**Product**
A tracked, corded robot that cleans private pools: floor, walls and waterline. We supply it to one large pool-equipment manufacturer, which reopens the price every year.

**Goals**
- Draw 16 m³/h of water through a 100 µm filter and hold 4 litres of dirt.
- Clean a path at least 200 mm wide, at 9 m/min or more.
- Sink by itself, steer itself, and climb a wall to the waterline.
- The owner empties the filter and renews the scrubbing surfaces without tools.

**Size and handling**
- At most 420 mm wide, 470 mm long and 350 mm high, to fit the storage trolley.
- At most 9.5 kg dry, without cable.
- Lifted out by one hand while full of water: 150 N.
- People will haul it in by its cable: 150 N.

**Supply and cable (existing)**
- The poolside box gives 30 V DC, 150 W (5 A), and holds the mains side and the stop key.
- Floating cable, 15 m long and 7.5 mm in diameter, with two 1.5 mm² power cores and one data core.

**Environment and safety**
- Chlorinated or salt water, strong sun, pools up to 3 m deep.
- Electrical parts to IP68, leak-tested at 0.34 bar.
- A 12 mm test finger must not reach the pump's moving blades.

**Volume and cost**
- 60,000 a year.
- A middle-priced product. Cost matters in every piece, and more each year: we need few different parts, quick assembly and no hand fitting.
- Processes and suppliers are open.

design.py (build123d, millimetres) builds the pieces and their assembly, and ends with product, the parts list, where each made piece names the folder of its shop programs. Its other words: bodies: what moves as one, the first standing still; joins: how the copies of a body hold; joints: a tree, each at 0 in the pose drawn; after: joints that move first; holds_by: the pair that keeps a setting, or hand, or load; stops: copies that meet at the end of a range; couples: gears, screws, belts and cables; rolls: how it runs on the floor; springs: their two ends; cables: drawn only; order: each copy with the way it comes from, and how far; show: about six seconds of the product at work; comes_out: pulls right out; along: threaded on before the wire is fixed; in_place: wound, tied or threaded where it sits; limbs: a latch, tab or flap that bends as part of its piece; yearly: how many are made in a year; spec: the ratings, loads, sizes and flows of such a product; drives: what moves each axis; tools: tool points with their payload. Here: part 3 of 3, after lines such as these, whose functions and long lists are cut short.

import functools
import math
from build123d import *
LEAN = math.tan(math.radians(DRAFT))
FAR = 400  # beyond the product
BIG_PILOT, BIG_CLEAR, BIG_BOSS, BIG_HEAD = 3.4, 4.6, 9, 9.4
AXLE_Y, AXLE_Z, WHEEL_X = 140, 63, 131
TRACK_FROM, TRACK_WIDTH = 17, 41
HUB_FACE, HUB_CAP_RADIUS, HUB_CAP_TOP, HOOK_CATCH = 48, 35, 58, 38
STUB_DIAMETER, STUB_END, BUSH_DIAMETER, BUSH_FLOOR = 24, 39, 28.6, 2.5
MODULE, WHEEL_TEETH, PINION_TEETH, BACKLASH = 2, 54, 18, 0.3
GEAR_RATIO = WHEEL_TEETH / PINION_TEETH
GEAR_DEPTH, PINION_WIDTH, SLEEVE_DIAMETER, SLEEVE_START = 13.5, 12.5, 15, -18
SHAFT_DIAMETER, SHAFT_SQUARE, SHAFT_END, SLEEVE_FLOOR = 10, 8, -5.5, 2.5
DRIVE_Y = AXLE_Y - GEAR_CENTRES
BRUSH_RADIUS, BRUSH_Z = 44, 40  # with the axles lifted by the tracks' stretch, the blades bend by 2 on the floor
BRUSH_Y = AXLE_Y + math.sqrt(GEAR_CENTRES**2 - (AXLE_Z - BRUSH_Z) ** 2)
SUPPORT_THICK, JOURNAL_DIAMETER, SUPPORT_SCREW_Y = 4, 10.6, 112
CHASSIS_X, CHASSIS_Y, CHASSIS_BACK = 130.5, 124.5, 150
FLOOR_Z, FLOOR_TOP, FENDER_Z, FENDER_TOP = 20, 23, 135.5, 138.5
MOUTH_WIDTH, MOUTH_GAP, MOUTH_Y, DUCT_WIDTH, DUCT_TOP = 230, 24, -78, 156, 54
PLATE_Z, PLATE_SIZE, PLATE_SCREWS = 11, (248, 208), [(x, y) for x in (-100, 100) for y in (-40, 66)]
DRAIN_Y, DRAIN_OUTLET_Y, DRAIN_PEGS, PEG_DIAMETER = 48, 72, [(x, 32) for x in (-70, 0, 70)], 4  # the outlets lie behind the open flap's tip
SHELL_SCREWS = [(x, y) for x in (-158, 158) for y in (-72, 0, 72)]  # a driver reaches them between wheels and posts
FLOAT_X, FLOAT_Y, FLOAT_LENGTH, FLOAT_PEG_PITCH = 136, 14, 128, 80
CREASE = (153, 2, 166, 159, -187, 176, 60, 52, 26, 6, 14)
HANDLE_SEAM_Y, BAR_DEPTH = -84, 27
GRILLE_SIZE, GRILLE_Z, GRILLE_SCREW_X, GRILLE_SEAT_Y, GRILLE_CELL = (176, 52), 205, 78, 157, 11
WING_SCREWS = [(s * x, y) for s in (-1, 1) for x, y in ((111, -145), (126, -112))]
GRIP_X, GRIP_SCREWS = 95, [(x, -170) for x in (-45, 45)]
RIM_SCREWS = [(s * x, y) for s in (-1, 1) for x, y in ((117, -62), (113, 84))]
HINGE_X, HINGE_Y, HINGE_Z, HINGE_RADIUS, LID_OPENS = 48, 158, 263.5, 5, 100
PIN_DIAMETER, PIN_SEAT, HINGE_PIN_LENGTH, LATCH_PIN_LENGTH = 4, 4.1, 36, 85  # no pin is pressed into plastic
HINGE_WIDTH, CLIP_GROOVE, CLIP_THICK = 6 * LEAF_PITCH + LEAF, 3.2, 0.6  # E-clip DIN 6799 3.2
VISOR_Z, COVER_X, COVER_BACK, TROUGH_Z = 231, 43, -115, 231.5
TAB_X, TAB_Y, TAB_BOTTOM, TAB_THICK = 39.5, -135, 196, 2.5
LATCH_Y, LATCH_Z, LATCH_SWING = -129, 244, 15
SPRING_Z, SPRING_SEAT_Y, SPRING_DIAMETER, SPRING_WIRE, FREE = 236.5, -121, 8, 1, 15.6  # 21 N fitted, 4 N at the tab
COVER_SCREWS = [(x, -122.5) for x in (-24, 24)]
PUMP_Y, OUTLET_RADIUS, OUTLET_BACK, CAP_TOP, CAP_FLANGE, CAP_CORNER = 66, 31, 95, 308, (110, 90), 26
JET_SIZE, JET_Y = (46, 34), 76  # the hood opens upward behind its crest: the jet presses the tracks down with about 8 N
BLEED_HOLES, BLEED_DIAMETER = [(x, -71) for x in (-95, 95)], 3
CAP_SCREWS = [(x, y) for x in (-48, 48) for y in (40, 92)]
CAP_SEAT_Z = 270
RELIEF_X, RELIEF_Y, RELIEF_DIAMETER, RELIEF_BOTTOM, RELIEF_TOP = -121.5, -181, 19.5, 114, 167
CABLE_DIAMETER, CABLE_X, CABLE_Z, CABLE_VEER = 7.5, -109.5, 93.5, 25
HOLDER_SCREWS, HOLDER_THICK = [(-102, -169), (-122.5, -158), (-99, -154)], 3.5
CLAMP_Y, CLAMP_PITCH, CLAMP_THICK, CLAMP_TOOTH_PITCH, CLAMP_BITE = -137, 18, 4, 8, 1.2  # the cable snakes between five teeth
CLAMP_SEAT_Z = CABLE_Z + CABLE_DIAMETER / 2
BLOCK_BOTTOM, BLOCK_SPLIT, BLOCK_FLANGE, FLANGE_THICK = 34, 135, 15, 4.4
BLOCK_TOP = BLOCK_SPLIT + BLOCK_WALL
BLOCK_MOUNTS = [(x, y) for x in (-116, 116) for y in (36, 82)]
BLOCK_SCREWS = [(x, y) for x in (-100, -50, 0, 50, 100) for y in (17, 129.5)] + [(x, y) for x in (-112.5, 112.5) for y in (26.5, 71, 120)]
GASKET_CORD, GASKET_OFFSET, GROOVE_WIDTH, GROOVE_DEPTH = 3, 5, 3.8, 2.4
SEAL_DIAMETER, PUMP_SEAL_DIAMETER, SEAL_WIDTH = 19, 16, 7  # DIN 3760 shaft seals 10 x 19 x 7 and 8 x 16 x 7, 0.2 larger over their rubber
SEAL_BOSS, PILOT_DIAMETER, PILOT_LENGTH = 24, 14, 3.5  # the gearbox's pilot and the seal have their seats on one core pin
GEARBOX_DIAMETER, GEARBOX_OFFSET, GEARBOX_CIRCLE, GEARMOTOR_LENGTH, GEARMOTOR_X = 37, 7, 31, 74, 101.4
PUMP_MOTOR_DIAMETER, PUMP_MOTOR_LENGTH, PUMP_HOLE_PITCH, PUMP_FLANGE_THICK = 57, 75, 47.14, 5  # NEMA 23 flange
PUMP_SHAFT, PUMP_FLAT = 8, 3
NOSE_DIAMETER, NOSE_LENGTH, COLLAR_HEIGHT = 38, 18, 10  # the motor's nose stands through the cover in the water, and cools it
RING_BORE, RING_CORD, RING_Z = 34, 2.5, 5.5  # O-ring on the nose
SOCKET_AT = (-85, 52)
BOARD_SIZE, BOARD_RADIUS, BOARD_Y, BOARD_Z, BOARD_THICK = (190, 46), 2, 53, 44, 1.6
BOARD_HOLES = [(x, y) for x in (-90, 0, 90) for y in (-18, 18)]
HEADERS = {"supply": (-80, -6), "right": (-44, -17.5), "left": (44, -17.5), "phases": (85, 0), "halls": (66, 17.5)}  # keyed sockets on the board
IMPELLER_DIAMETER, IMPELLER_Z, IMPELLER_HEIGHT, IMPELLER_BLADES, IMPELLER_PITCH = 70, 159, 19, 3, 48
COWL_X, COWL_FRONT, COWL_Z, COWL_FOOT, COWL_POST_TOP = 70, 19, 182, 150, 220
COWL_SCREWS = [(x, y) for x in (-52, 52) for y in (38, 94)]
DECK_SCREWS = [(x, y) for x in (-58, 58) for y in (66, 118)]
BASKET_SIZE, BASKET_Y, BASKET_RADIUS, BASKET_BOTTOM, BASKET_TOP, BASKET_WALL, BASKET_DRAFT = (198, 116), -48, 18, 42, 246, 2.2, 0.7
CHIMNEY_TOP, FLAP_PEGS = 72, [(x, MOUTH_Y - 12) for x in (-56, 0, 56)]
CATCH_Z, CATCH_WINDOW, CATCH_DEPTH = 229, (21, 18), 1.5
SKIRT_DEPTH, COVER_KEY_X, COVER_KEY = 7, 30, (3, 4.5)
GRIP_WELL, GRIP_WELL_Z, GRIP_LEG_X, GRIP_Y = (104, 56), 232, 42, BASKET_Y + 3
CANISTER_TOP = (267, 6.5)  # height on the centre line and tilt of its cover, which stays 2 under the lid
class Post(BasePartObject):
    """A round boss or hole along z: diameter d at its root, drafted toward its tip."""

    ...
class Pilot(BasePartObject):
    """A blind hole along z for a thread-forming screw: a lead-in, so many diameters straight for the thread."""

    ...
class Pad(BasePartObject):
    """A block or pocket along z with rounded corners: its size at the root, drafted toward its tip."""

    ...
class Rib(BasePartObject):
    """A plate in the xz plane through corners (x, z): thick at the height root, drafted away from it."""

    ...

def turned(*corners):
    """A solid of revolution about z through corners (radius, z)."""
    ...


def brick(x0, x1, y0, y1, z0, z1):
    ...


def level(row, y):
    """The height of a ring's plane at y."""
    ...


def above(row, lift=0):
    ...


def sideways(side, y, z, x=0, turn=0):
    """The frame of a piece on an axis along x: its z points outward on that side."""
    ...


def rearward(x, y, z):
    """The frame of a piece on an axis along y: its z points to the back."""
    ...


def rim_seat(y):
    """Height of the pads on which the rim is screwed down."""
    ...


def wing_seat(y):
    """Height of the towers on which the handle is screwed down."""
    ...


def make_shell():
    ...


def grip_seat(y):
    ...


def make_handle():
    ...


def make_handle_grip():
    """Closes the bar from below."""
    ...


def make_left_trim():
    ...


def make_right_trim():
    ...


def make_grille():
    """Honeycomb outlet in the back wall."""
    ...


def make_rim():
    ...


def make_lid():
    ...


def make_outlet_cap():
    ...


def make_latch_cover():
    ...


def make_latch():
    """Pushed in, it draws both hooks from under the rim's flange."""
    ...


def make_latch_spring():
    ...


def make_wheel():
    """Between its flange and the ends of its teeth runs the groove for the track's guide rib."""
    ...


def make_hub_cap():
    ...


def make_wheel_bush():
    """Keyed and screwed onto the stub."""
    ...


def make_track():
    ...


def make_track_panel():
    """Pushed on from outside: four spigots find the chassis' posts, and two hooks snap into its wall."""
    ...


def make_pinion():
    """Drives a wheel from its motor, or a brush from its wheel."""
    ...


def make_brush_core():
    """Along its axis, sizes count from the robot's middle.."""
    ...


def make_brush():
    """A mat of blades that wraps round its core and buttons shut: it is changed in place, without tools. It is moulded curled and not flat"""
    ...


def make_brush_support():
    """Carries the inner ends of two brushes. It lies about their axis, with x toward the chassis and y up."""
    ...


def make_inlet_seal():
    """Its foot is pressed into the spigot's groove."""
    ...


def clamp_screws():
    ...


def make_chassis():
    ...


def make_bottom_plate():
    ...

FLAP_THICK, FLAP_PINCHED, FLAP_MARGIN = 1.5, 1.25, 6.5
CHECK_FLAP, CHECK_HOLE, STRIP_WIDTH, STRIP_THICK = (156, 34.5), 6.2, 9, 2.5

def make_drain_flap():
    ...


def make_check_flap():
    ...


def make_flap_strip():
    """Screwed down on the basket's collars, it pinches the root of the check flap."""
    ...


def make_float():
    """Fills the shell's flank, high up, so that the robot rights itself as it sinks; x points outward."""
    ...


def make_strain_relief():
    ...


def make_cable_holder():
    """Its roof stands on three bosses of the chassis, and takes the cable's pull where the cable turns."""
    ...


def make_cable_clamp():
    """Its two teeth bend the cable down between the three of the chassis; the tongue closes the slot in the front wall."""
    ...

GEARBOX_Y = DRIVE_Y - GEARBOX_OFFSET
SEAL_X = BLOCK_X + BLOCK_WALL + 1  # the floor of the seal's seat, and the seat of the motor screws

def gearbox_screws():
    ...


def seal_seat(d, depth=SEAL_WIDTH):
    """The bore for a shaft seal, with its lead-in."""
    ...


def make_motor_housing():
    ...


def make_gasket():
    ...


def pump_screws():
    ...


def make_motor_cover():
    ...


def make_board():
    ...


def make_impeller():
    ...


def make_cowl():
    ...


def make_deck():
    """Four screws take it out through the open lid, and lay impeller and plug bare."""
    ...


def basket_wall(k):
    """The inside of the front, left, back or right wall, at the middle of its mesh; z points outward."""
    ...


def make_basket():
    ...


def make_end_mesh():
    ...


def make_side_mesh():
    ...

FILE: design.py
def canister_dome(depth=0):
    """The raised part of the canister's cover, with its finger well."""
    with BuildPart() as dome:
        with Locations((0, GRIP_Y)):
            Pad(180 - 2 * depth, 102 - 2 * depth, 14 - depth, BASKET_TOP, 275, 4)
        add(above(CANISTER_TOP, -depth), mode=Mode.SUBTRACT)
        fillet(dome.faces().sort_by(Axis.Z)[-1].edges(), 4 - depth)
        with Locations((0, GRIP_Y)):
            Pad(GRIP_WELL[0] + 2 * depth, GRIP_WELL[1] + 2 * depth, 10 + depth, GRIP_WELL_Z - depth, 275, -3, mode=Mode.SUBTRACT)
    return dome.part


def make_canister_cover():
    """Its lip and its two skirts hold the basket's long walls from both sides; a key lets it go on one way round only."""
    inner, half = BASKET_SIZE[0] / 2 - BASKET_WALL, BASKET_SIZE[1] / 2
    (width, height), top = CATCH_WINDOW, BASKET_TOP + BASKET_WALL
    with BuildPart() as cover:
        with Locations((0, BASKET_Y)):
            Pad(*BASKET_SIZE, BASKET_RADIUS, BASKET_TOP, top, 1)
            Pad(2 * inner - 0.4, 2 * (half - BASKET_WALL) - 0.4, BASKET_RADIUS - 2.4, BASKET_TOP, BASKET_TOP - 5, 4)
            Pad(2 * inner - 4.6, 2 * (half - BASKET_WALL) - 4.6, BASKET_RADIUS - 4.5, BASKET_TOP, BASKET_TOP - 5, -2, mode=Mode.SUBTRACT)
            add(brick(-FAR, FAR, -width / 2 - 3.5, width / 2 + 3.5, CATCH_Z, BASKET_TOP), mode=Mode.SUBTRACT)
            wall = lambda z: inner - (BASKET_TOP - z) * math.tan(math.radians(BASKET_DRAFT))
            foot, barb = CATCH_Z - height - 2, wall(CATCH_Z) + CATCH_DEPTH
            with PolarLocations(0, 2):  # catches: each arm shuts its window from inside, and a fingertip presses its pad in
                Rib([(inner - 2.4, BASKET_TOP + 1), (wall(foot) - 1.5, foot), (wall(foot) - 0.15, foot), (inner - 0.1, BASKET_TOP + 1)], width + 4, BASKET_TOP)
                Rib([(wall(foot) - 0.5, foot + 2.6), (barb - 0.15, CATCH_Z - 9), (barb, CATCH_Z - 0.2), (wall(CATCH_Z) - 0.5, CATCH_Z - 0.2)], width - 1, CATCH_Z)
                skirt = [(half - 1, top), (half + 2.1, top), (half + 2.2, BASKET_TOP), (half + 1.8, BASKET_TOP - SKIRT_DEPTH), (half + 0.8, BASKET_TOP - SKIRT_DEPTH), (half + 0.2, BASKET_TOP - 3), (half + 0.15, BASKET_TOP), (half - 1, BASKET_TOP)]
                Rib(skirt, BASKET_SIZE[0] - 2 * BASKET_RADIUS, BASKET_TOP, (0, 0, 90))
            with Locations((COVER_KEY_X, BASKET_WALL / 2 - half)):
                Pad(COVER_KEY[0], BASKET_WALL + 2.4, 0, BASKET_TOP, BASKET_TOP - COVER_KEY[1])
        add(canister_dome())
        add(canister_dome(BASKET_WALL), mode=Mode.SUBTRACT)
        with Locations((0, GRIP_Y)):
            Pad(GRIP_WELL[0] + 2 * BASKET_WALL, GRIP_WELL[1] + 2 * BASKET_WALL, 10 + BASKET_WALL, GRIP_WELL_Z - BASKET_WALL, BASKET_TOP + 1, -3)
            Pad(*GRIP_WELL, 10, GRIP_WELL_Z, 275, -3, mode=Mode.SUBTRACT)
            with GridLocations(2 * GRIP_LEG_X, 0, 2, 1):
                Post(BIG_CLEAR, GRIP_WELL_Z, GRIP_WELL_Z - 3, 0, mode=Mode.SUBTRACT)
            with Locations((0, 43)):  # lets the air out of the dome
                Post(BLEED_DIAMETER, 260, 270, 0, mode=Mode.SUBTRACT)
    return cover.part


def make_canister_handle():
    height = level(CANISTER_TOP, BASKET_Y) - GRIP_WELL_Z
    with BuildPart() as handle:
        Pad(GRIP_WELL[0] - 2, 20, 8, height - 8, height, 2)
        fillet(handle.faces().sort_by(Axis.Z)[-1].edges(), 3)
        Pad(GRIP_WELL[0] - 6.6, 15.4, 5.7, height - 8, height - 2.5, 2, mode=Mode.SUBTRACT)
        with GridLocations(2 * GRIP_LEG_X, 0, 2, 1):
            Post(BIG_BOSS, height - 1, 0)
            Pilot(BIG_PILOT, 0, height - 2.5, 0.9)
    return handle.part


# ---------------------------------------------------------------- bought parts


def screw(d, length, pitch=None, head=None):
    """A pan-head screw: thread-forming, or with a machine thread if it has a pitch."""
    head_d, head_h = head or (1.9 * d, 0.83 * d)
    tip = [(0, -length), (d / 2 - 0.6 * pitch, -length), (d / 2, 0.6 * pitch - length)] if pitch else [(0, -length), (0.1 * d, -length), (d / 2, 0.8 * d - length)]
    with BuildPart() as part:
        add(turned(*tip, (d / 2, 0), (head_d / 2, 0), (head_d / 2, head_h, head_h * 0.55), (0, head_h)))
        with PolarLocations(0, 2, 0, 180):
            Pad(head_d * 0.55, d * 0.22, 0, head_h, head_h * 0.4, 0, mode=Mode.SUBTRACT)
    return part.part

def make_dowel(length):
    r = PIN_DIAMETER / 2
    with BuildPart() as pin:
        add(turned((0, 0), (r - 0.4, 0), (r, 0.4), (r, length - 0.4), (r - 0.4, length), (0, length)))
    return pin.part


def make_nut(d, flats, height):
    with BuildPart() as nut:
        with BuildSketch():
            RegularPolygon(flats / 2, 6, major_radius=False)
            Circle(d / 2, mode=Mode.SUBTRACT)
        extrude(amount=height)
    return nut.part


def make_hinge_pin():
    """A clevis pin, with the underside of its head on z = 0 and its shank toward -z."""
    r, groove = PIN_DIAMETER / 2, -HINGE_WIDTH - 0.3
    with BuildPart() as pin:
        add(turned((0, -HINGE_PIN_LENGTH), (r - 0.5, -HINGE_PIN_LENGTH), (r, 0.8 - HINGE_PIN_LENGTH), (r, groove - CLIP_THICK - 0.05), (CLIP_GROOVE / 2, groove - CLIP_THICK - 0.05),
                   (CLIP_GROOVE / 2, groove), (r, groove), (r, 0), (3, 0), (3, 1), (0, 1)))
    return pin.part


def make_clip():
    with BuildPart() as clip:
        with BuildSketch():
            Circle(3.5)
            Circle(CLIP_GROOVE / 2, mode=Mode.SUBTRACT)
            with Locations((2.5, 0)):
                Rectangle(5, 2.7, mode=Mode.SUBTRACT)
        extrude(amount=CLIP_THICK)
    return clip.part


def make_pump_ring():
    with BuildPart() as o_ring:
        Torus((RING_BORE + RING_CORD) / 2, RING_CORD / 2)
    return o_ring.part


def make_shaft_seal(shaft, d):
    r, outer = shaft / 2, d / 2
    with BuildPart() as seal:
        add(turned((r - 0.1, 0), (outer - 0.3, 0), (outer + 0.1, 0.6), (outer + 0.1, SEAL_WIDTH), (outer - 1.2, SEAL_WIDTH), (outer - 1.2, 1.6), (r + 1.6, 1.6), (r + 1.4, 6), (r + 0.3, 6), (r - 0.1, 5), (r + 0.4, 2)))
    return seal.part


def make_gearmotor():
    """About its output shaft, with its face on z = 0; the gearbox lies toward -x."""
    with BuildPart() as motor:
        with Locations((-GEARBOX_OFFSET, 0)):
            Post(GEARBOX_DIAMETER, 0, -24, 0)
            Post(GEARBOX_DIAMETER - 2, -24, 6 - GEARMOTOR_LENGTH, 0)
            Post(GEARBOX_DIAMETER - 5, 6 - GEARMOTOR_LENGTH, -GEARMOTOR_LENGTH, 0)
            with PolarLocations(GEARBOX_CIRCLE / 2, 3, 90, 270):
                Post(3, 0, -8, 0, mode=Mode.SUBTRACT)
            with Locations((-GEARBOX_DIAMETER / 2, 0)):  # outlet of the lead
                Pad(6, 10, 0, -52, -62, 0)
        add(turned((0, 0), (PILOT_DIAMETER / 2, 0), (PILOT_DIAMETER / 2, PILOT_LENGTH - 0.5), (PILOT_DIAMETER / 2 - 0.5, PILOT_LENGTH), (0, PILOT_LENGTH)))
        Post(SHAFT_DIAMETER + 0.06, PILOT_LENGTH, -14, 0, mode=Mode.SUBTRACT)
    return motor.part


def make_gearmotor_shaft():
    end, shoulder = WHEEL_X + SHAFT_END - GEARMOTOR_X, WHEEL_X + SLEEVE_START - GEARMOTOR_X
    with BuildPart() as shaft:
        add(turned((0, -13.9), (SHAFT_DIAMETER / 2, -13.9), (SHAFT_DIAMETER / 2, end - 0.5), (SHAFT_DIAMETER / 2 - 0.5, end), (0, end)))
        with PolarLocations(0, 4):
            add(brick(SHAFT_SQUARE / 2, 6, -5, 5, shoulder - 0.2, end), mode=Mode.SUBTRACT)
        Post(3, end, end - 9, 0, mode=Mode.SUBTRACT)
    return shaft.part


def make_pump_motor():
    r = PUMP_MOTOR_DIAMETER / 2
    with BuildPart() as motor:
        add(turned((0, -PUMP_MOTOR_LENGTH), (r - 2, -PUMP_MOTOR_LENGTH), (r, 2 - PUMP_MOTOR_LENGTH), (r, -60), (r - 0.8, -60), (r - 0.8, -12), (r, -12), (r, 0), (0, 0)))
        Pad(2 * r, 2 * r, 4, 0, -PUMP_FLANGE_THICK, 0)
        with GridLocations(PUMP_HOLE_PITCH, PUMP_HOLE_PITCH, 2, 2):
            Post(5, 0, -PUMP_FLANGE_THICK, 0, mode=Mode.SUBTRACT)
        nose, root, half = NOSE_DIAMETER / 2, NOSE_DIAMETER / 2 - 0.7 * RING_CORD, 0.66 * RING_CORD
        add(turned((0, 0), (nose, 0), (nose, RING_Z - half), (root, RING_Z - half), (root, RING_Z + half), (nose, RING_Z + half), (nose, NOSE_LENGTH - 1), (nose - 1, NOSE_LENGTH), (0, NOSE_LENGTH)))
        with Locations((0, 0, NOSE_LENGTH - 2 * SEAL_WIDTH)):
            add(seal_seat(PUMP_SEAL_DIAMETER, 2 * SEAL_WIDTH), mode=Mode.SUBTRACT)
        with Locations((r + 0.5, -8)):  # outlet of the leads
            Pad(7, 16, 0, -18, -30, 0)
        Post(PUMP_SHAFT + 0.06, NOSE_LENGTH, 8 - PUMP_MOTOR_LENGTH, 0, mode=Mode.SUBTRACT)
    return motor.part


def make_pump_shaft():
    r, foot = PUMP_SHAFT / 2, IMPELLER_Z - BLOCK_SPLIT
    shoulder = foot + IMPELLER_HEIGHT - 3
    with BuildPart() as shaft:
        add(turned((0, 8.1 - PUMP_MOTOR_LENGTH), (r, 8.1 - PUMP_MOTOR_LENGTH), (r, shoulder), (2.5, shoulder), (2.5, shoulder + 9.5), (2, shoulder + 10), (0, shoulder + 10)))
        add(brick(PUMP_FLAT, 5, -5, 5, foot - 0.5, shoulder), mode=Mode.SUBTRACT)
    return shaft.part


def make_socket():
    with BuildPart() as socket:
        add(turned((0, -12), (8, -12), (8, 0), (12, 0), (12, 3), (9, 3), (9, 13), (6, 13), (6, 4), (0, 4)))
        add(brick(5, 7, -1, 1, 3, 13))  # key
    return socket.part


def make_plug():
    with BuildPart() as plug:
        add(turned((0, 4), (5.9, 4), (5.9, 13), (9, 13), (9, 3.5), (11.5, 3.5), (11.5, 17), (8, 19), (6, 28), (CABLE_DIAMETER / 2, 28), (CABLE_DIAMETER / 2, 24), (0, 24)))
        add(brick(4.8, 7, -1.2, 1.2, 3, 13), mode=Mode.SUBTRACT)
    return plug.part


# ---------------------------------------------------------------- where the copies stand

SIDES = (-1, 1)  # the robot's right, with the cable, then its left
AXLES = [(side, y) for side in SIDES for y in (-AXLE_Y, AXLE_Y)]
DOWN = Rot(180, 0, 0)


def meshing(side, y, z):
    """The turn at which a pinion at y, z lies in its wheel's teeth."""
    return (1 - GEAR_RATIO) * math.degrees(math.atan2(side * (z - AXLE_Z), y - math.copysign(AXLE_Y, y)))


def on_brushes(x=0, turn=0):
    return [sideways(side, y, BRUSH_Z, x, math.remainder(meshing(side, y, BRUSH_Z), 360 / PINION_TEETH) - side * turn) for side in SIDES for y in (-BRUSH_Y, BRUSH_Y)]


def on_drives(x):
    return [sideways(side, DRIVE_Y, AXLE_Z, x, meshing(side, DRIVE_Y, AXLE_Z)) for side in SIDES]


def on_axles(out=0):
    return [sideways(side, y, AXLE_Z, WHEEL_X + out) for side, y in AXLES]


def support_place(end):
    return Plane((0, end * BRUSH_Y, BRUSH_Z), (0, -end, 0), (-end, 0, 0)).location


def copies(name, first, last=None):
    return [f"{name}-{k}" for k in range(first, (last or first) + 1)]


if __name__ == "__main__":
    wheel, hub_cap, bush, track, panel, pinion = make_wheel(), make_hub_cap(), make_wheel_bush(), make_track(), make_track_panel(), make_pinion()
    core, brush, support, foam = make_brush_core(), make_brush(), make_brush_support(), make_float()
    gearmotor, output, end_mesh, side_mesh = make_gearmotor(), make_gearmotor_shaft(), make_end_mesh(), make_side_mesh()
    seal, pump_seal = make_shaft_seal(SHAFT_DIAMETER, SEAL_DIAMETER), make_shaft_seal(PUMP_SHAFT, PUMP_SEAL_DIAMETER)
    big = {length: screw(4.2, length) for length in (13, 16, 19)}
    small = {length: screw(2.9, length) for length in (9.5, 13)}
    m3, hinge_pin, clip = screw(3, 10, 0.5, (5.6, 2.4)), make_hinge_pin(), make_clip()
    assembly = Compound(children=[
        Location() * make_chassis(),  # Chassis-1
        Location() * make_bottom_plate(),  # Bottom plate-1
        Pos(0, DRAIN_PEGS[0][1], FLOOR_Z - FLAP_THICK) * make_drain_flap(),  # Drain flap-1
        *[Pos(x, y, FLOOR_Z - 3) * DOWN * big[13] for x, y in PLATE_SCREWS],  # Plate screw
        *[sideways(side, 0, AXLE_Z, WHEEL_X) * panel for side in SIDES],  # Track panel
        Location() * make_inlet_seal(),  # Inlet seal-1
        *[place * wheel for place in on_axles()],  # Wheel
        *[place * bush for place in on_axles()],  # Wheel bush
        *[place * big[16] for place in on_axles(STUB_END + BUSH_FLOOR)],  # Axle screw
        *[place * hub_cap for place in on_axles()],  # Hub cap
        *[sideways(side, 0, AXLE_Z, WHEEL_X + TRACK_FROM) * track for side in SIDES],  # Track
        *[place * pinion for place in on_brushes(WHEEL_X) + on_drives(WHEEL_X)],  # Pinion
        *[place * core for place in on_brushes(turn=90)],  # Brush core
        *[place * brush for place in on_brushes(turn=90)],  # Brush
        *[place * small[9.5] for place in on_brushes(WHEEL_X + SHAFT_END + SLEEVE_FLOOR)],  # Brush screw
        *[support_place(end) * support for end in (-1, 1)],  # Brush support
        *[Pos(0, end * SUPPORT_SCREW_Y, FLOOR_Z - 3.5) * DOWN * big[13] for end in (-1, 1)],  # Support screw
        Location() * make_motor_housing(),  # Motor housing-1
        Pos(0, 0, BLOCK_SPLIT - GROOVE_DEPTH / 2) * make_gasket(),  # Gasket-1
        Location() * make_motor_cover(),  # Motor cover-1
        *[Pos(x, y, BLOCK_TOP) * small[13] for x, y in BLOCK_SCREWS],  # Cover screw
        *[Pos(x, y, BLOCK_TOP) * big[19] for x, y in BLOCK_MOUNTS],  # Block screw
        Pos(0, BOARD_Y, BOARD_Z) * make_board(),  # Control board-1
        *[Pos(x, BOARD_Y + y, BOARD_Z + BOARD_THICK) * small[9.5] for x, y in BOARD_HOLES],  # Board screw
        *[sideways(side, DRIVE_Y, AXLE_Z, GEARMOTOR_X) * gearmotor for side in SIDES],  # Gearmotor
        *[place * output for place in on_drives(GEARMOTOR_X)],  # Gearmotor shaft
        *[sideways(side, y, z, SEAL_X) * m3 for side in SIDES for y, z in gearbox_screws()],  # Gearmotor screw
        *[place * m3 for place in on_drives(WHEEL_X + SHAFT_END + SLEEVE_FLOOR)],  # Pinion screw
        *[place * seal for place in on_drives(SEAL_X)],  # Shaft seal
        Pos(0, PUMP_Y, BLOCK_SPLIT) * make_pump_motor(),  # Pump motor-1
        Pos(0, PUMP_Y, BLOCK_SPLIT) * make_pump_shaft(),  # Pump shaft-1
        Pos(0, PUMP_Y, BLOCK_SPLIT + RING_Z) * make_pump_ring(),  # Pump ring-1
        *[Pos(0, PUMP_Y, BLOCK_SPLIT + NOSE_LENGTH - k * SEAL_WIDTH) * pump_seal for k in (2, 1)],  # Pump seal
        *[Pos(x, y, BLOCK_SPLIT - PUMP_FLANGE_THICK) * DOWN * big[16] for x, y in pump_screws()],  # Pump screw
        Pos(0, PUMP_Y, IMPELLER_Z) * make_impeller(),  # Impeller-1
        Pos(0, PUMP_Y, IMPELLER_Z + IMPELLER_HEIGHT) * make_nut(5, 8, 6.2),  # Impeller nut-1
        Pos(*SOCKET_AT, BLOCK_TOP) * make_socket(),  # Socket-1
        Pos(*SOCKET_AT, BLOCK_SPLIT - 5) * make_nut(16, 20, 5),  # Socket nut-1
        Pos(*SOCKET_AT, BLOCK_TOP) * make_plug(),  # Plug-1
        Location() * make_cowl(),  # Cowl-1
        *[Pos(x, y, COWL_FOOT + 2.5) * big[13] for x, y in COWL_SCREWS],  # Cowl screw
        Location() * make_deck(),  # Deck-1
        *[Pos(x, y, COWL_POST_TOP + 2.5) * big[16] for x, y in DECK_SCREWS],  # Deck screw
        Location() * make_cable_holder(),  # Cable holder-1
        *[Pos(x, y, RELIEF_BOTTOM) * big[16] for x, y in HOLDER_SCREWS],  # Holder screw
        Pos(RELIEF_X, RELIEF_Y, RELIEF_BOTTOM) * make_strain_relief(),  # Strain relief-1
        Location() * make_cable_clamp(),  # Cable clamp-1
        *[Pos(x, y, CLAMP_SEAT_Z + CLAMP_THICK) * big[13] for x, y in clamp_screws()],  # Clamp screw
        *[Pos(side * FLOAT_X, FLOAT_Y, FENDER_TOP) * Rot(0, 0, 90 - 90 * side) * foam for side in SIDES],  # Float
        Location() * make_shell(),  # Shell-1
        *[Pos(x, y, FENDER_Z + (abs(x) - CHASSIS_X + 1) * LEAN) * DOWN * big[16] for x, y in SHELL_SCREWS],  # Shell screw
        Location() * make_handle(),  # Handle-1
        *[Pos(x, y, wing_seat(y) - 2.8) * DOWN * big[19] for x, y in WING_SCREWS],  # Handle screw
        Location() * make_handle_grip(),  # Handle grip-1
        *[Pos(x, y, grip_seat(y) - 2.2) * DOWN * big[13] for x, y in GRIP_SCREWS],  # Grip screw
        Location() * make_right_trim(),  # Right trim-1
        Location() * make_left_trim(),  # Left trim-1
        Location() * make_grille(),  # Grille-1
        *[rearward(side * GRILLE_SCREW_X, GRILLE_SEAT_Y + 0.1, GRILLE_Z) * DOWN * small[9.5] for side in SIDES],  # Grille screw
        Location() * make_rim(),  # Rim-1
        *[Pos(x, y, rim_seat(y) + 2.5) * big[16] for x, y in RIM_SCREWS],  # Rim screw
        Location() * make_basket(),  # Basket-1
        *[basket_wall(k) * end_mesh for k in (0, 2)],  # End mesh
        *[basket_wall(k) * side_mesh for k in (1, 3)],  # Side mesh
        Pos(0, FLAP_PEGS[0][1], CHIMNEY_TOP) * make_check_flap(),  # Check flap-1
        Pos(0, FLAP_PEGS[0][1], CHIMNEY_TOP + FLAP_PINCHED) * make_flap_strip(),  # Flap strip-1
        *[Pos(x, y, CHIMNEY_TOP + FLAP_PINCHED + STRIP_THICK) * small[9.5] for x, y in FLAP_PEGS],  # Strip screw
        Location() * make_canister_cover(),  # Canister cover-1
        Pos(0, GRIP_Y, GRIP_WELL_Z) * make_canister_handle(),  # Canister handle-1
        *[Pos(side * GRIP_LEG_X, GRIP_Y, GRIP_WELL_Z - BASKET_WALL) * DOWN * big[13] for side in SIDES],  # Canister screw
        Location() * make_lid(),  # Lid-1
        *[sideways(side, HINGE_Y, HINGE_Z, HINGE_X + HINGE_WIDTH / 2) * hinge_pin for side in SIDES],  # Hinge pin
        *[sideways(side, HINGE_Y, HINGE_Z, HINGE_X - HINGE_WIDTH / 2 - 0.3 - CLIP_THICK, -90 * side) * clip for side in SIDES],  # Hinge clip
        Location() * make_outlet_cap(),  # Outlet cap-1
        *[Pos(x, y, CAP_SEAT_Z - 2.2) * DOWN * small[9.5] for x, y in CAP_SCREWS],  # Cap screw
        Location() * make_latch_cover(),  # Latch cover-1
        *[Pos(x, y, TROUGH_Z - 2.5) * DOWN * small[13] for x, y in COVER_SCREWS],  # Latch screw
        Location() * make_latch(),  # Latch-1
        sideways(1, LATCH_Y, LATCH_Z, -LATCH_PIN_LENGTH / 2) * make_dowel(LATCH_PIN_LENGTH),  # Latch pin-1
        rearward(0, TAB_Y + TAB_THICK, SPRING_Z) * make_latch_spring(),  # Latch spring-1
    ])


def made(name, material, finish, **more):
    return {name: {"folder": name.lower().replace(" ", "_"), "material": material, "finish": finish, **more}}


def bought(size, *names, **more):
    return {name: {"bought": size, "finish": "stainless steel", **more} for name in names}


def thread(male, d, pitch, start, end):
    return {"male": male, "d": d, "pitch": pitch, "from": list(start), "to": list(end)}


def put(names, way=(0, 0, 1), travel=30):
    return {"put": [names] if isinstance(names, str) else names, "from": list(way), "travel": travel}


def spin(name, at, axis=(1, 0, 0)):
    return {"name": name, "type": "hinge", "on": "frame", "moves": name, "at": list(at), "axis": list(axis)}


def lead(d, finish, *stations):
    return {"d": d, "finish": finish, "through": [["frame", list(at), list(way)] for at, way in stations]}


def header(name):
    return (HEADERS[name][0], BOARD_Y + HEADERS[name][1], BOARD_Z + BOARD_THICK + 7)


GREY, BLUE, BLACK = "#5c5b63 plastic", "#12a2e2 plastic", "#1b1b1d plastic"
UP, BELOW, FORE, BACK = (0, 0, 1), (0, 0, -1), (0, -1, 0), (0, 1, 0)
CABLE_BEND, VEER = 3.1 * CABLE_DIAMETER, Vector(BACK).rotate(Axis.Z, -CABLE_VEER)
HANDS = {-1: "right", 1: "left"}
CORNERS = [f"{HANDS[side]} {'front' if y < 0 else 'rear'}" for side, y in AXLES]
GEARMOTOR = "DC gear motor 37 mm, 30 V 20 W, 50:1 gearbox with two ball bearings, 84 rpm, 1.2 N m, with Hall sensor and 10 mm stainless shaft"
PUMP_MOTOR = "brushless pump motor 57 mm, 30 V 90 W, 2800 rpm, 0.25 N m, two ball bearings, Hall sensors, hard-anodised nose, 8 mm stainless shaft"
MESHES = copies("End mesh", 1, 2) + copies("Side mesh", 1, 2)
WHEEL_SPEED = 84 * 6 / GEAR_RATIO  # degrees a second: 11 m of track a minute

product = {
    "name": "Tracked pool cleaning robot",
    "yearly": 60000,
    "pieces": {
        **made("Chassis", "PP-GF30", BLACK), **made("Bottom plate", "PP-GF30", BLACK), **made("Drain flap", "rubber EPDM", "black rubber"),
        **made("Inlet seal", "rubber EPDM", "black rubber"), **made("Track panel", "PP", "#4b4d4e plastic"),
        **made("Wheel", "PP-GF30", BLACK), **made("Wheel bush", "acetal (POM)", "white plastic"), **made("Hub cap", "ASA", "#77797b plastic"),
        **made("Track", "TPU", "#232324 rubber"), **made("Pinion", "acetal (POM)", "white plastic"),
        **made("Brush core", "PP-GF30", "#c9cbcb plastic"), **made("Brush", "TPE", "#a9adae plastic"), **made("Brush support", "acetal (POM)", BLACK),
        **made("Motor housing", "PP-GF30", BLACK), **made("Motor cover", "PP-GF30", BLACK), **made("Gasket", "rubber EPDM", "black rubber"),
        **made("Control board", "FR4", "green"), **made("Impeller", "PP-GF30", "#e8dfae plastic"), **made("Cowl", "PP-GF30", BLACK), **made("Deck", "PP", BLACK),
        **made("Cable holder", "PP-GF30", BLACK), **made("Strain relief", "TPU", BLACK), **made("Cable clamp", "PP-GF30", BLACK), **made("Float", "foam", "white foam"),
        **made("Shell", "ASA", GREY), **made("Handle", "ASA", GREY), **made("Handle grip", "ASA", GREY), **made("Rim", "ASA", GREY),
        **made("Left trim", "ASA", GREY), **made("Right trim", "ASA", GREY), **made("Grille", "ASA", BLACK),
        **made("Basket", "PP", "#3a3b3d plastic"), **made("End mesh", "fabric", "white fabric"), **made("Side mesh", "fabric", "white fabric"),  # 100 micron polyester
        **made("Check flap", "rubber EPDM", "black rubber"), **made("Flap strip", "PP", BLACK), **made("Canister cover", "PP", BLACK), **made("Canister handle", "PP", BLACK),
        **made("Lid", "PC", "clear"), **made("Outlet cap", "ASA", BLUE), **made("Latch cover", "ASA", BLUE), **made("Latch", "ASA", BLUE),
        **made("Latch spring", "stainless steel 316", "stainless steel"),
        # All screws are of A4 steel, for chlorinated and salt water; those that form their own thread in plastic lock themselves.
        **bought("TAPPING 4.2x13", "Plate screw", "Support screw", "Cowl screw", "Grip screw", "Canister screw", "Clamp screw"),
        **bought("TAPPING 4.2x16", "Axle screw", "Deck screw", "Shell screw", "Rim screw", "Holder screw", "Pump screw"),
        **bought("TAPPING 4.2x19", "Block screw", "Handle screw"),
        **bought("TAPPING 2.9x9.5", "Brush screw", "Cap screw", "Grille screw", "Board screw", "Strip screw"),
        **bought("TAPPING 2.9x13", "Cover screw", "Latch screw"),
        **bought("pan head screw M3x10 with locking patch, A4", "Pinion screw", material="stainless steel 316", threads=[thread(True, 3, 0.5, (0, 0, 0), (0, 0, -10))]),
        **bought("ISO7040 M5", "Impeller nut"),
        **bought(f"clevis pin 4x{HINGE_PIN_LENGTH} with groove, A4", "Hinge pin", material="stainless steel 316"), **bought(f"DIN6799 {CLIP_GROOVE}", "Hinge clip"),
        **bought(f"ISO2338 4x{LATCH_PIN_LENGTH}", "Latch pin"),
        **bought("pan head sealing screw M3x10 with captive O-ring and locking patch, A4", "Gearmotor screw", material="stainless steel 316", threads=[thread(True, 3, 0.5, (0, 0, 0), (0, 0, -10))]),
        # The seals are packed with waterproof grease; the fast shaft has two, with grease between them
        **bought("double-lip shaft seal 10x19x7 NBR with stainless spring", "Shaft seal", material="rubber NBR", finish="black rubber", grams=3),
        **bought("double-lip shaft seal 8x16x7 NBR with stainless spring", "Pump seal", material="rubber NBR", finish="black rubber", grams=2),
        **bought(f"ORING {RING_BORE}x{RING_CORD}", "Pump ring", material="rubber EPDM", finish="black rubber"),
        **bought(GEARMOTOR, "Gearmotor", finish="zinc steel", material="steel", grams=360,
                 threads=[thread(False, 3, 0.5, (y - DRIVE_Y, z - AXLE_Z, 0), (y - DRIVE_Y, z - AXLE_Z, -8)) for y, z in gearbox_screws()]),
        **bought(GEARMOTOR, "Gearmotor shaft", material="stainless steel 316", grams=21,
                 threads=[thread(False, 3, 0.5, (0, 0, WHEEL_X + SHAFT_END - GEARMOTOR_X), (0, 0, WHEEL_X + SHAFT_END - GEARMOTOR_X - 9))]),
        **bought(PUMP_MOTOR, "Pump motor", finish="aluminium", material="steel", grams=950),
        **bought(PUMP_MOTOR, "Pump shaft", material="stainless steel 316", grams=40,
                 threads=[thread(True, 5, 0.8, (0, 0, IMPELLER_Z + IMPELLER_HEIGHT - BLOCK_SPLIT - 3), (0, 0, IMPELLER_Z + IMPELLER_HEIGHT - BLOCK_SPLIT + 7))]),
        **bought("keyed 3-pole panel socket M16 with O-ring, IP68, 10 A", "Socket", finish=BLACK, material="PA6-GF30", grams=14,
                 threads=[thread(True, 16, 1.5, (0, 0, 0), (0, 0, -12))]),
        **bought("lock nut M16x1.5 for panel sockets", "Socket nut", finish=BLACK, material="PA6", grams=2, threads=[thread(False, 16, 1.5, (0, 0, 0), (0, 0, 5))]),
        **bought("keyed 3-pole cable plug with bayonet ring, IP68, 10 A", "Plug", finish="white plastic", material="PA6-GF30", grams=16),
    },
    "bodies": {
        "frame": ["Chassis-1"],
        **{f"{corner} wheel": [f"Wheel-{k}", f"Hub cap-{k}"] for k, corner in enumerate(CORNERS, 1)},
        **{f"{corner} brush": [f"Brush core-{k}", f"Brush-{k}", f"Pinion-{k}", f"Brush screw-{k}"] for k, corner in enumerate(CORNERS, 1)},
        **{f"{HANDS[side]} pinion": [f"Gearmotor shaft-{k}", f"Pinion-{k + 4}", f"Pinion screw-{k}"] for k, side in enumerate(SIDES, 1)},
        "impeller": ["Pump shaft-1", "Impeller-1", "Impeller nut-1"],
        "lid": ["Lid-1", "Outlet cap-1", "Latch cover-1", "Latch pin-1", "Latch spring-1", *copies("Cap screw", 1, 4), *copies("Latch screw", 1, 2)],
        "latch": ["Latch-1"],
        "canister": ["Basket-1", *MESHES, "Check flap-1", "Flap strip-1", *copies("Strip screw", 1, 3),
                     "Canister cover-1", "Canister handle-1", *copies("Canister screw", 1, 2)],
    },
    "joins": [
        *[[f"Hub cap-{k}", f"Wheel-{k}", "snap"] for k in range(1, 5)],
        *[[f"Brush-{k}", f"Brush core-{k}", "press"] for k in range(1, 5)],  # drawn tight round the core, and buttoned onto its studs
        *[[f"Track panel-{k}", "Chassis-1", "snap"] for k in (1, 2)], ["Right trim-1", "Shell-1", "snap"], ["Left trim-1", "Shell-1", "snap"],
        *[[f"Shaft seal-{k}", "Motor housing-1", "press"] for k in (1, 2)], *[[f"Pump seal-{k}", "Pump motor-1", "press"] for k in (1, 2)],
        ["Inlet seal-1", "Chassis-1", "press"], ["Pump ring-1", "Pump motor-1", "press"],
        ["Plug-1", "Socket-1", "press"],  # pushed home and locked by its own bayonet ring
        ["Strain relief-1", "Cable holder-1", "press"], ["Canister cover-1", "Basket-1", "snap"],
        ["Drain flap-1", "Chassis-1", "press"],  # stretched over its pegs; the bottom plate pinches its root
        ["Float-1", "Chassis-1", "press"], ["Float-2", "Chassis-1", "press"],  # the shell keeps them on their pegs
        *[["Basket-1", name, "overmould"] for name in MESHES],
    ],
    "joints": [
        *[spin(f"{corner} wheel", (side * (WHEEL_X + HUB_FACE - 17), y, AXLE_Z)) for corner, (side, y) in zip(CORNERS, AXLES)],
        *[spin(f"{corner} brush", (side * WHEEL_X, math.copysign(BRUSH_Y, y), BRUSH_Z)) for corner, (side, y) in zip(CORNERS, AXLES)],
        *[spin(f"{HANDS[side]} pinion", (side * GEARMOTOR_X, DRIVE_Y, AXLE_Z)) for side in SIDES],
        spin("impeller", (0, PUMP_Y, BLOCK_SPLIT), BELOW),
        {"name": "lid", "type": "hinge", "on": "frame", "moves": "lid", "at": [0, HINGE_Y, HINGE_Z], "axis": [-1, 0, 0], "range": [0, LID_OPENS], "after": {"latch": LATCH_SWING}},
        {"name": "latch", "type": "hinge", "on": "lid", "moves": "latch", "at": [0, LATCH_Y, LATCH_Z], "axis": [1, 0, 0], "range": [0, LATCH_SWING]},
        {"name": "canister", "type": "slide", "on": "frame", "moves": "canister", "at": [0, MOUTH_Y, BASKET_BOTTOM], "axis": [0, 0, 1], "range": [0, 220],
         "comes_out": True, "holds_by": "hand", "after": {"latch": LATCH_SWING, "lid": LID_OPENS}},
    ],
    "stops": [
        {"joint": "lid", "at": 0, "between": ["Lid-1", "Rim-1"]}, {"joint": "lid", "at": LID_OPENS, "between": ["Lid-1", "Shell-1"]},
        {"joint": "latch", "at": 0, "between": ["Latch-1", "Latch cover-1"]}, {"joint": "latch", "at": LATCH_SWING, "between": ["Latch-1", "Lid-1"]},
        {"joint": "canister", "at": 0, "between": ["Basket-1", "Chassis-1"]},
    ],
    "couples": [
        *[{"follows": f"{HANDS[side]} pinion", "drive": f"{HANDS[side]} rear wheel", "ratio": GEAR_RATIO, "between": [f"Pinion-{k + 4}", f"Wheel-{2 * k}"]} for k, side in enumerate(SIDES, 1)],
        *[{"follows": f"{HANDS[side]} front wheel", "drive": f"{HANDS[side]} rear wheel", "between": [f"Wheel-{2 * k}", f"Wheel-{2 * k - 1}"], "belt": f"Track-{k}"} for k, side in enumerate(SIDES, 1)],
        *[{"follows": f"{corner} brush", "drive": f"{corner} wheel", "ratio": GEAR_RATIO, "between": [f"Pinion-{k}", f"Wheel-{k}"]} for k, corner in enumerate(CORNERS, 1)],
    ],
    "drives": [  # each track's motor turns its pinion, and is rated here at the wheel, after the 3:1 ring gear
        *[{"joint": f"{HANDS[side]} rear wheel", "by": [f"Gearmotor-{k}", f"Gearmotor shaft-{k}"], "rated": 3.3, "peak": 5, "speed": WHEEL_SPEED} for k, side in enumerate(SIDES, 1)],
        {"joint": "impeller", "by": ["Pump motor-1", "Pump shaft-1"], "rated": 0.25, "peak": 0.5, "speed": 2800 * 6},
    ],
    "tools": [{"on": "Basket-1", "at": [0, BASKET_Y, BASKET_BOTTOM + 30], "payload_kg": 1}],  # the wet dirt that it carries
    # It runs on its tracks, which lie round these wheels
    "rolls": {"along": [0, -1, 0], "wheels": [[f"{HANDS[side]} rear wheel", f"Wheel-{2 * k}"] for k, side in enumerate(SIDES, 1)]},
    "limbs": [
        {"name": "check flap", "of": "Check flap-1", "box": [[-90, 5.5, -1], [90, 40, 3]], "at": [0, FLAP_PEGS[0][1] + 5.5, CHIMNEY_TOP + FLAP_THICK / 2], "axis": [1, 0, 0], "range": [0, 70]},
        {"name": "drain flap", "of": "Drain flap-1", "box": [[-90, 4, -1], [90, 40, 3]], "at": [0, DRAIN_PEGS[0][1] + 4, FLOOR_Z - FLAP_THICK / 2], "axis": [-1, 0, 0], "range": [0, 10]},
    ],
    "springs": [{"copy": "Latch spring-1", "from": ["latch", [0, TAB_Y + TAB_THICK, SPRING_Z]], "to": ["lid", [0, SPRING_SEAT_Y, SPRING_Z]]}],
    # Supply: 30 V, 5 A from the poolside box, which also holds the stop key and cuts this rail; floating cable of 2 x 1.5 mm2 and a data core, plug, socket, header J1, 6.3 A fuse.
    # 5 V, 0.3 A from a step-down converter on the board: controller and Hall sensors; 3.3 V, 20 mA from it: inertial sensor.
    # Right and left gearmotor (0.65 A, limited to 0.95 A at the 5 N m peak) with Hall sensor: H-bridges U4 and U5, five-core leads from J2 and J3.
    # Pump motor (3 A; 6 A in its windings at the peak, under half speed): three-phase bridge Q1 to Q6, lead from J4; its Hall sensors: lead from J5.
    # The Hall lead ends in a JST PHR-5 plug (2.0 pitch), the gearmotors' leads in XHP-5 (2.5 pitch): neither mates with the other's header.
    # Likewise the phase lead ends in a JST NVR-3 (5.0 pitch, 10 A), and the supply lead in a VHR-3N (3.96 pitch, 10 A).
    # Comparator U7 chops that bridge at 3 A of supply current, so that all limits together take 3 + 2 x 0.95 + 0.06 = 4.96 A. There are no brakes.
    # Mains, its fuse and its isolation stay in the box. The pump motor's 17 W of loss leave by its wetted nose, the gearmotors' 18 W through the block's walls.
    # The three leads from the block's cover lie in loops, so that they are plugged in with the cover held 90 up.
    # The floating cable runs on from the strain relief for 15 m to the box; it is drawn to the relief's top only
    "cables": [
        lead(CABLE_DIAMETER, "#a9a9a2 rubber",
             ((RELIEF_X, RELIEF_Y, RELIEF_TOP), BELOW), ((RELIEF_X, RELIEF_Y, CABLE_Z + CABLE_BEND), BELOW), (Vector(RELIEF_X, RELIEF_Y, CABLE_Z) + VEER * CABLE_BEND, VEER),
             ((CABLE_X, CLAMP_Y - 10, CABLE_Z), BACK), ((CABLE_X, -110, CABLE_Z), BACK), ((CABLE_X + 4, -50, CABLE_Z), (0.04, 1, 0)), ((-104, -8, 136), UP), ((-104, -8, 172), UP),
             ((-94.5, 22, 204), (0.32, 1, 0)), ((*SOCKET_AT, BLOCK_TOP + 34), BELOW), ((*SOCKET_AT, BLOCK_TOP + 24), BELOW)),
        lead(4.5, "red rubber", ((*SOCKET_AT, BLOCK_TOP - 12), BELOW), ((-85, 72, 106), BACK), ((-85, 88, 105), BACK), ((-64, 109, 102), (1, 0, 0)), ((-43, 88, 96), FORE),
             ((-43, 68, 88), (0, -1, -0.3)), ((-62, 47, 80), (-1, 0, -0.2)), (header("supply"), BELOW)),
        *[lead(3.5, "black rubber", ((side * (GEARMOTOR_X - 57), GEARBOX_Y - GEARBOX_DIAMETER / 2 - 3, AXLE_Z), (0, -1, 0)), ((side * 44, 54, AXLE_Z + 2), (0, -1, 0)), (header(HANDS[side]), BELOW)) for side in SIDES],
        lead(4.5, "yellow rubber", ((PUMP_MOTOR_DIAMETER / 2 + 4, PUMP_Y - 12, BLOCK_SPLIT - 24), (1, 0, 0)), ((70, 54, 111), (1, 0, 0)), ((95, 82, 110), BACK), ((66, 112, 102), (-1, 0, -0.2)),
             ((38, 82, 92), (0, -1, -0.2)), ((66, 53, 80), (1, 0, -0.25)), (header("phases"), BELOW)),
        lead(3, "grey rubber", ((PUMP_MOTOR_DIAMETER / 2 + 4, PUMP_Y - 4, BLOCK_SPLIT - 24), (1, 0, 0)), ((66, 62, 118), (1, 0, 0.1)), ((87, 83, 120), BACK), ((66, 104, 113), (-1, 0, -0.3)),
             ((46, 84, 101), (0, -1, -0.4)), ((56, 68, 91), (1, -0.3, -0.8)), (header("halls"), BELOW)),
    ],
    "order": [
        {"put": ["Chassis-1"]},
        put("Drain flap-1", BELOW), put("Bottom plate-1", BELOW), put(copies("Plate screw", 1, 4), BELOW),
        put("Inlet seal-1", UP, 100), put("Track panel-1", (-1, 0, 0), 70), put("Track panel-2", (1, 0, 0), 70),
        {"group": "motor block", "steps": [
            {"put": ["Motor housing-1"]}, put("Control board-1", UP, 110), put(copies("Board screw", 1, 6), UP, 110),
            *[step for k, side in enumerate(SIDES, 1) for step in (
                {"put": [f"Gearmotor-{k}", f"Gearmotor shaft-{k}"], "path": [[-side * 26, 0, 0], [0, 0, 110]]},
                put(copies("Gearmotor screw", 3 * k - 2, 3 * k), (side, 0, 0)), put(f"Shaft seal-{k}", (side, 0, 0)))],
            put("Gasket-1"),
            {"group": "pump", "steps": [
                {"group": "sealed motor", "steps": [{"put": ["Pump motor-1", "Pump shaft-1"]}, put("Pump seal-1", UP, 60), put("Pump seal-2", UP, 60), put("Pump ring-1", UP, 60)]},
                {"put": ["Motor cover-1"]}, put("@sealed motor", BELOW, 70), put(copies("Pump screw", 1, 4), BELOW, 90),
                put("Socket-1"), put("Socket nut-1", BELOW)]},
            put("@pump", UP, 90), put(copies("Cover screw", 1, len(BLOCK_SCREWS))), put("Impeller-1", UP, 40), put("Impeller nut-1")]},
        put("@motor block", UP, 140), put(copies("Block screw", 1, 4)),
        # Holder and relief belong to the cable set, spares too: they are threaded on from the robot's end before its plug is made up
        {"group": "cable entry", "steps": [{"put": ["Cable holder-1"]}, put("Strain relief-1", UP, 70)]},
        put("@cable entry", UP, 70), put(copies("Holder screw", 1, 3)), put("Cable clamp-1", UP, 50), put(copies("Clamp screw", 1, 2)), put("Plug-1"),
        put("Cowl-1", UP, 50), put(copies("Cowl screw", 1, 4), UP, 110),
        *[step for end, name in enumerate(("front brushes", "rear brushes"), 1) for step in (
            {"group": name, "steps": [{"put": [f"Brush support-{end}"]}, *[put(f"Brush core-{k}", (side, 0, 0)) for side, k in zip(SIDES, (end, end + 2))]]},
            put(f"@{name}", BELOW, 90), put(f"Support screw-{end}", BELOW))],
        *[step for k, side in enumerate(SIDES, 1) for step in (
            put([*copies("Pinion", 2 * k - 1, 2 * k), f"Pinion-{k + 4}"], (side, 0, 0), 70),
            put([*copies("Brush screw", 2 * k - 1, 2 * k), f"Pinion screw-{k}"], (side, 0, 0), 70))],
        {"put": copies("Brush", 1, 4), "in_place": "wound"},  # each mat wraps round its core
        put(copies("Float", 1, 2)),

        {"group": "body", "steps": [
            {"put": ["Shell-1"]}, put("Grille-1", BACK, 40), put(copies("Grille screw", 1, 2), FORE),  # the driver comes in where the handle will be
            {"group": "handle", "steps": [{"put": ["Handle-1"]}, put("Handle grip-1", BELOW), put(copies("Grip screw", 1, 2), BELOW)]},
            put("@handle", UP, 70), put(copies("Handle screw", 1, 4), BELOW, 50),
            put("Right trim-1", (-1, 0, 0), 50), put("Left trim-1", (1, 0, 0), 50)]},
        put("@body", UP, 190), put(copies("Shell screw", 1, 6), BELOW),
        *[step for k, side in enumerate(SIDES, 1) for step in (
            *[put(copies(name, 2 * k - 1, 2 * k), (side, 0, 0), 70) for name in ("Wheel", "Wheel bush", "Axle screw", "Hub cap")],
            {"put": [f"Track-{k}"], "in_place": "wound"})],  # an endless track, stretched on over both wheels
        put("Rim-1", UP, 120), put(copies("Rim screw", 1, 4)), put("Deck-1", UP, 60), put(copies("Deck screw", 1, 4), UP, 50),
        {"group": "canister", "steps": [
            {"put": MESHES}, put("Basket-1", BELOW, 200),  # moulded over them
            put("Check flap-1", UP, 190), put("Flap strip-1", UP, 190), put(copies("Strip screw", 1, 3), UP, 190),
            {"group": "canister top", "steps": [{"put": ["Canister cover-1"]}, put("Canister handle-1", UP, 40), put(copies("Canister screw", 1, 2), BELOW)]},
            put("@canister top", UP, 40)]},
        put("@canister", UP, 230),
        {"group": "lid", "steps": [
            {"put": ["Lid-1"]}, put("Outlet cap-1", UP, 40), put(copies("Cap screw", 1, 4), BELOW),
            {"group": "catch", "steps": [
                {"put": ["Latch cover-1"]}, {"group": "sprung latch", "steps": [{"put": ["Latch-1"]}, put("Latch spring-1", (0, 1, 0))]},
                put("@sprung latch", BELOW), put("Latch pin-1", (1, 0, 0), 95)]},
            put("@catch", (0, -1, 0), 60), put(copies("Latch screw", 1, 2), BELOW)]},
        {"put": ["@lid"], "path": [[0, 3.4, 0.7], [0, 0, 80]]},
        put("Hinge pin-1", (-1, 0, 0), 40), put("Hinge pin-2", (1, 0, 0), 40), put(copies("Hinge clip", 1, 2)),
    ],
    "show": [
        {"move": {"roll": 300, "impeller": 2160, "check flap": 60}, "seconds": 2, "steady": True},
        {"move": {"latch": LATCH_SWING, "check flap": 0}, "seconds": 0.3}, {"move": {"lid": LID_OPENS}, "seconds": 0.9},
        {"move": {"canister": 220}, "seconds": 0.8}, {"move": {"canister": 0}, "seconds": 0.8},
        {"move": {"lid": 0}, "seconds": 0.9}, {"move": {"latch": 0}, "seconds": 0.3},
    ],
    "spec": {"size": [378, 422, 307], "grams": 8500, "volts": 30, "watts": 150, "ip": 68,  # the mass is an estimate for the series, without cable; the IP number is the motor block's
             "loads": [{"on": "Handle-1", "newtons": 150, "way": [0, 0, 1], "at": [0, CREASE[4] + BAR_DEPTH / 2, level(CREASE, CREASE[4])]},  # lifted out by its bar, full of water
                       {"on": "Cable holder-1", "newtons": 150, "way": [0, -1, 1], "at": [RELIEF_X, RELIEF_Y, RELIEF_BOTTOM]},  # hauled in by its cable
                       {"in": "Motor housing-1", "bar": 0.34}],  # the leak test
             "flows": [
                 {"of": "water", "bar": 0.1, "in": [0, MOUTH_Y, PLATE_Z + 2], "out": [0, BASKET_Y, CHIMNEY_TOP + 30], "open": {"check flap": 70}, "bore": 12},
                 {"of": "water", "bar": 0.1, "in": [0, COWL_FRONT - 4, IMPELLER_Z], "out": [0, JET_Y, CAP_TOP - 6], "bore": 10}]},
}
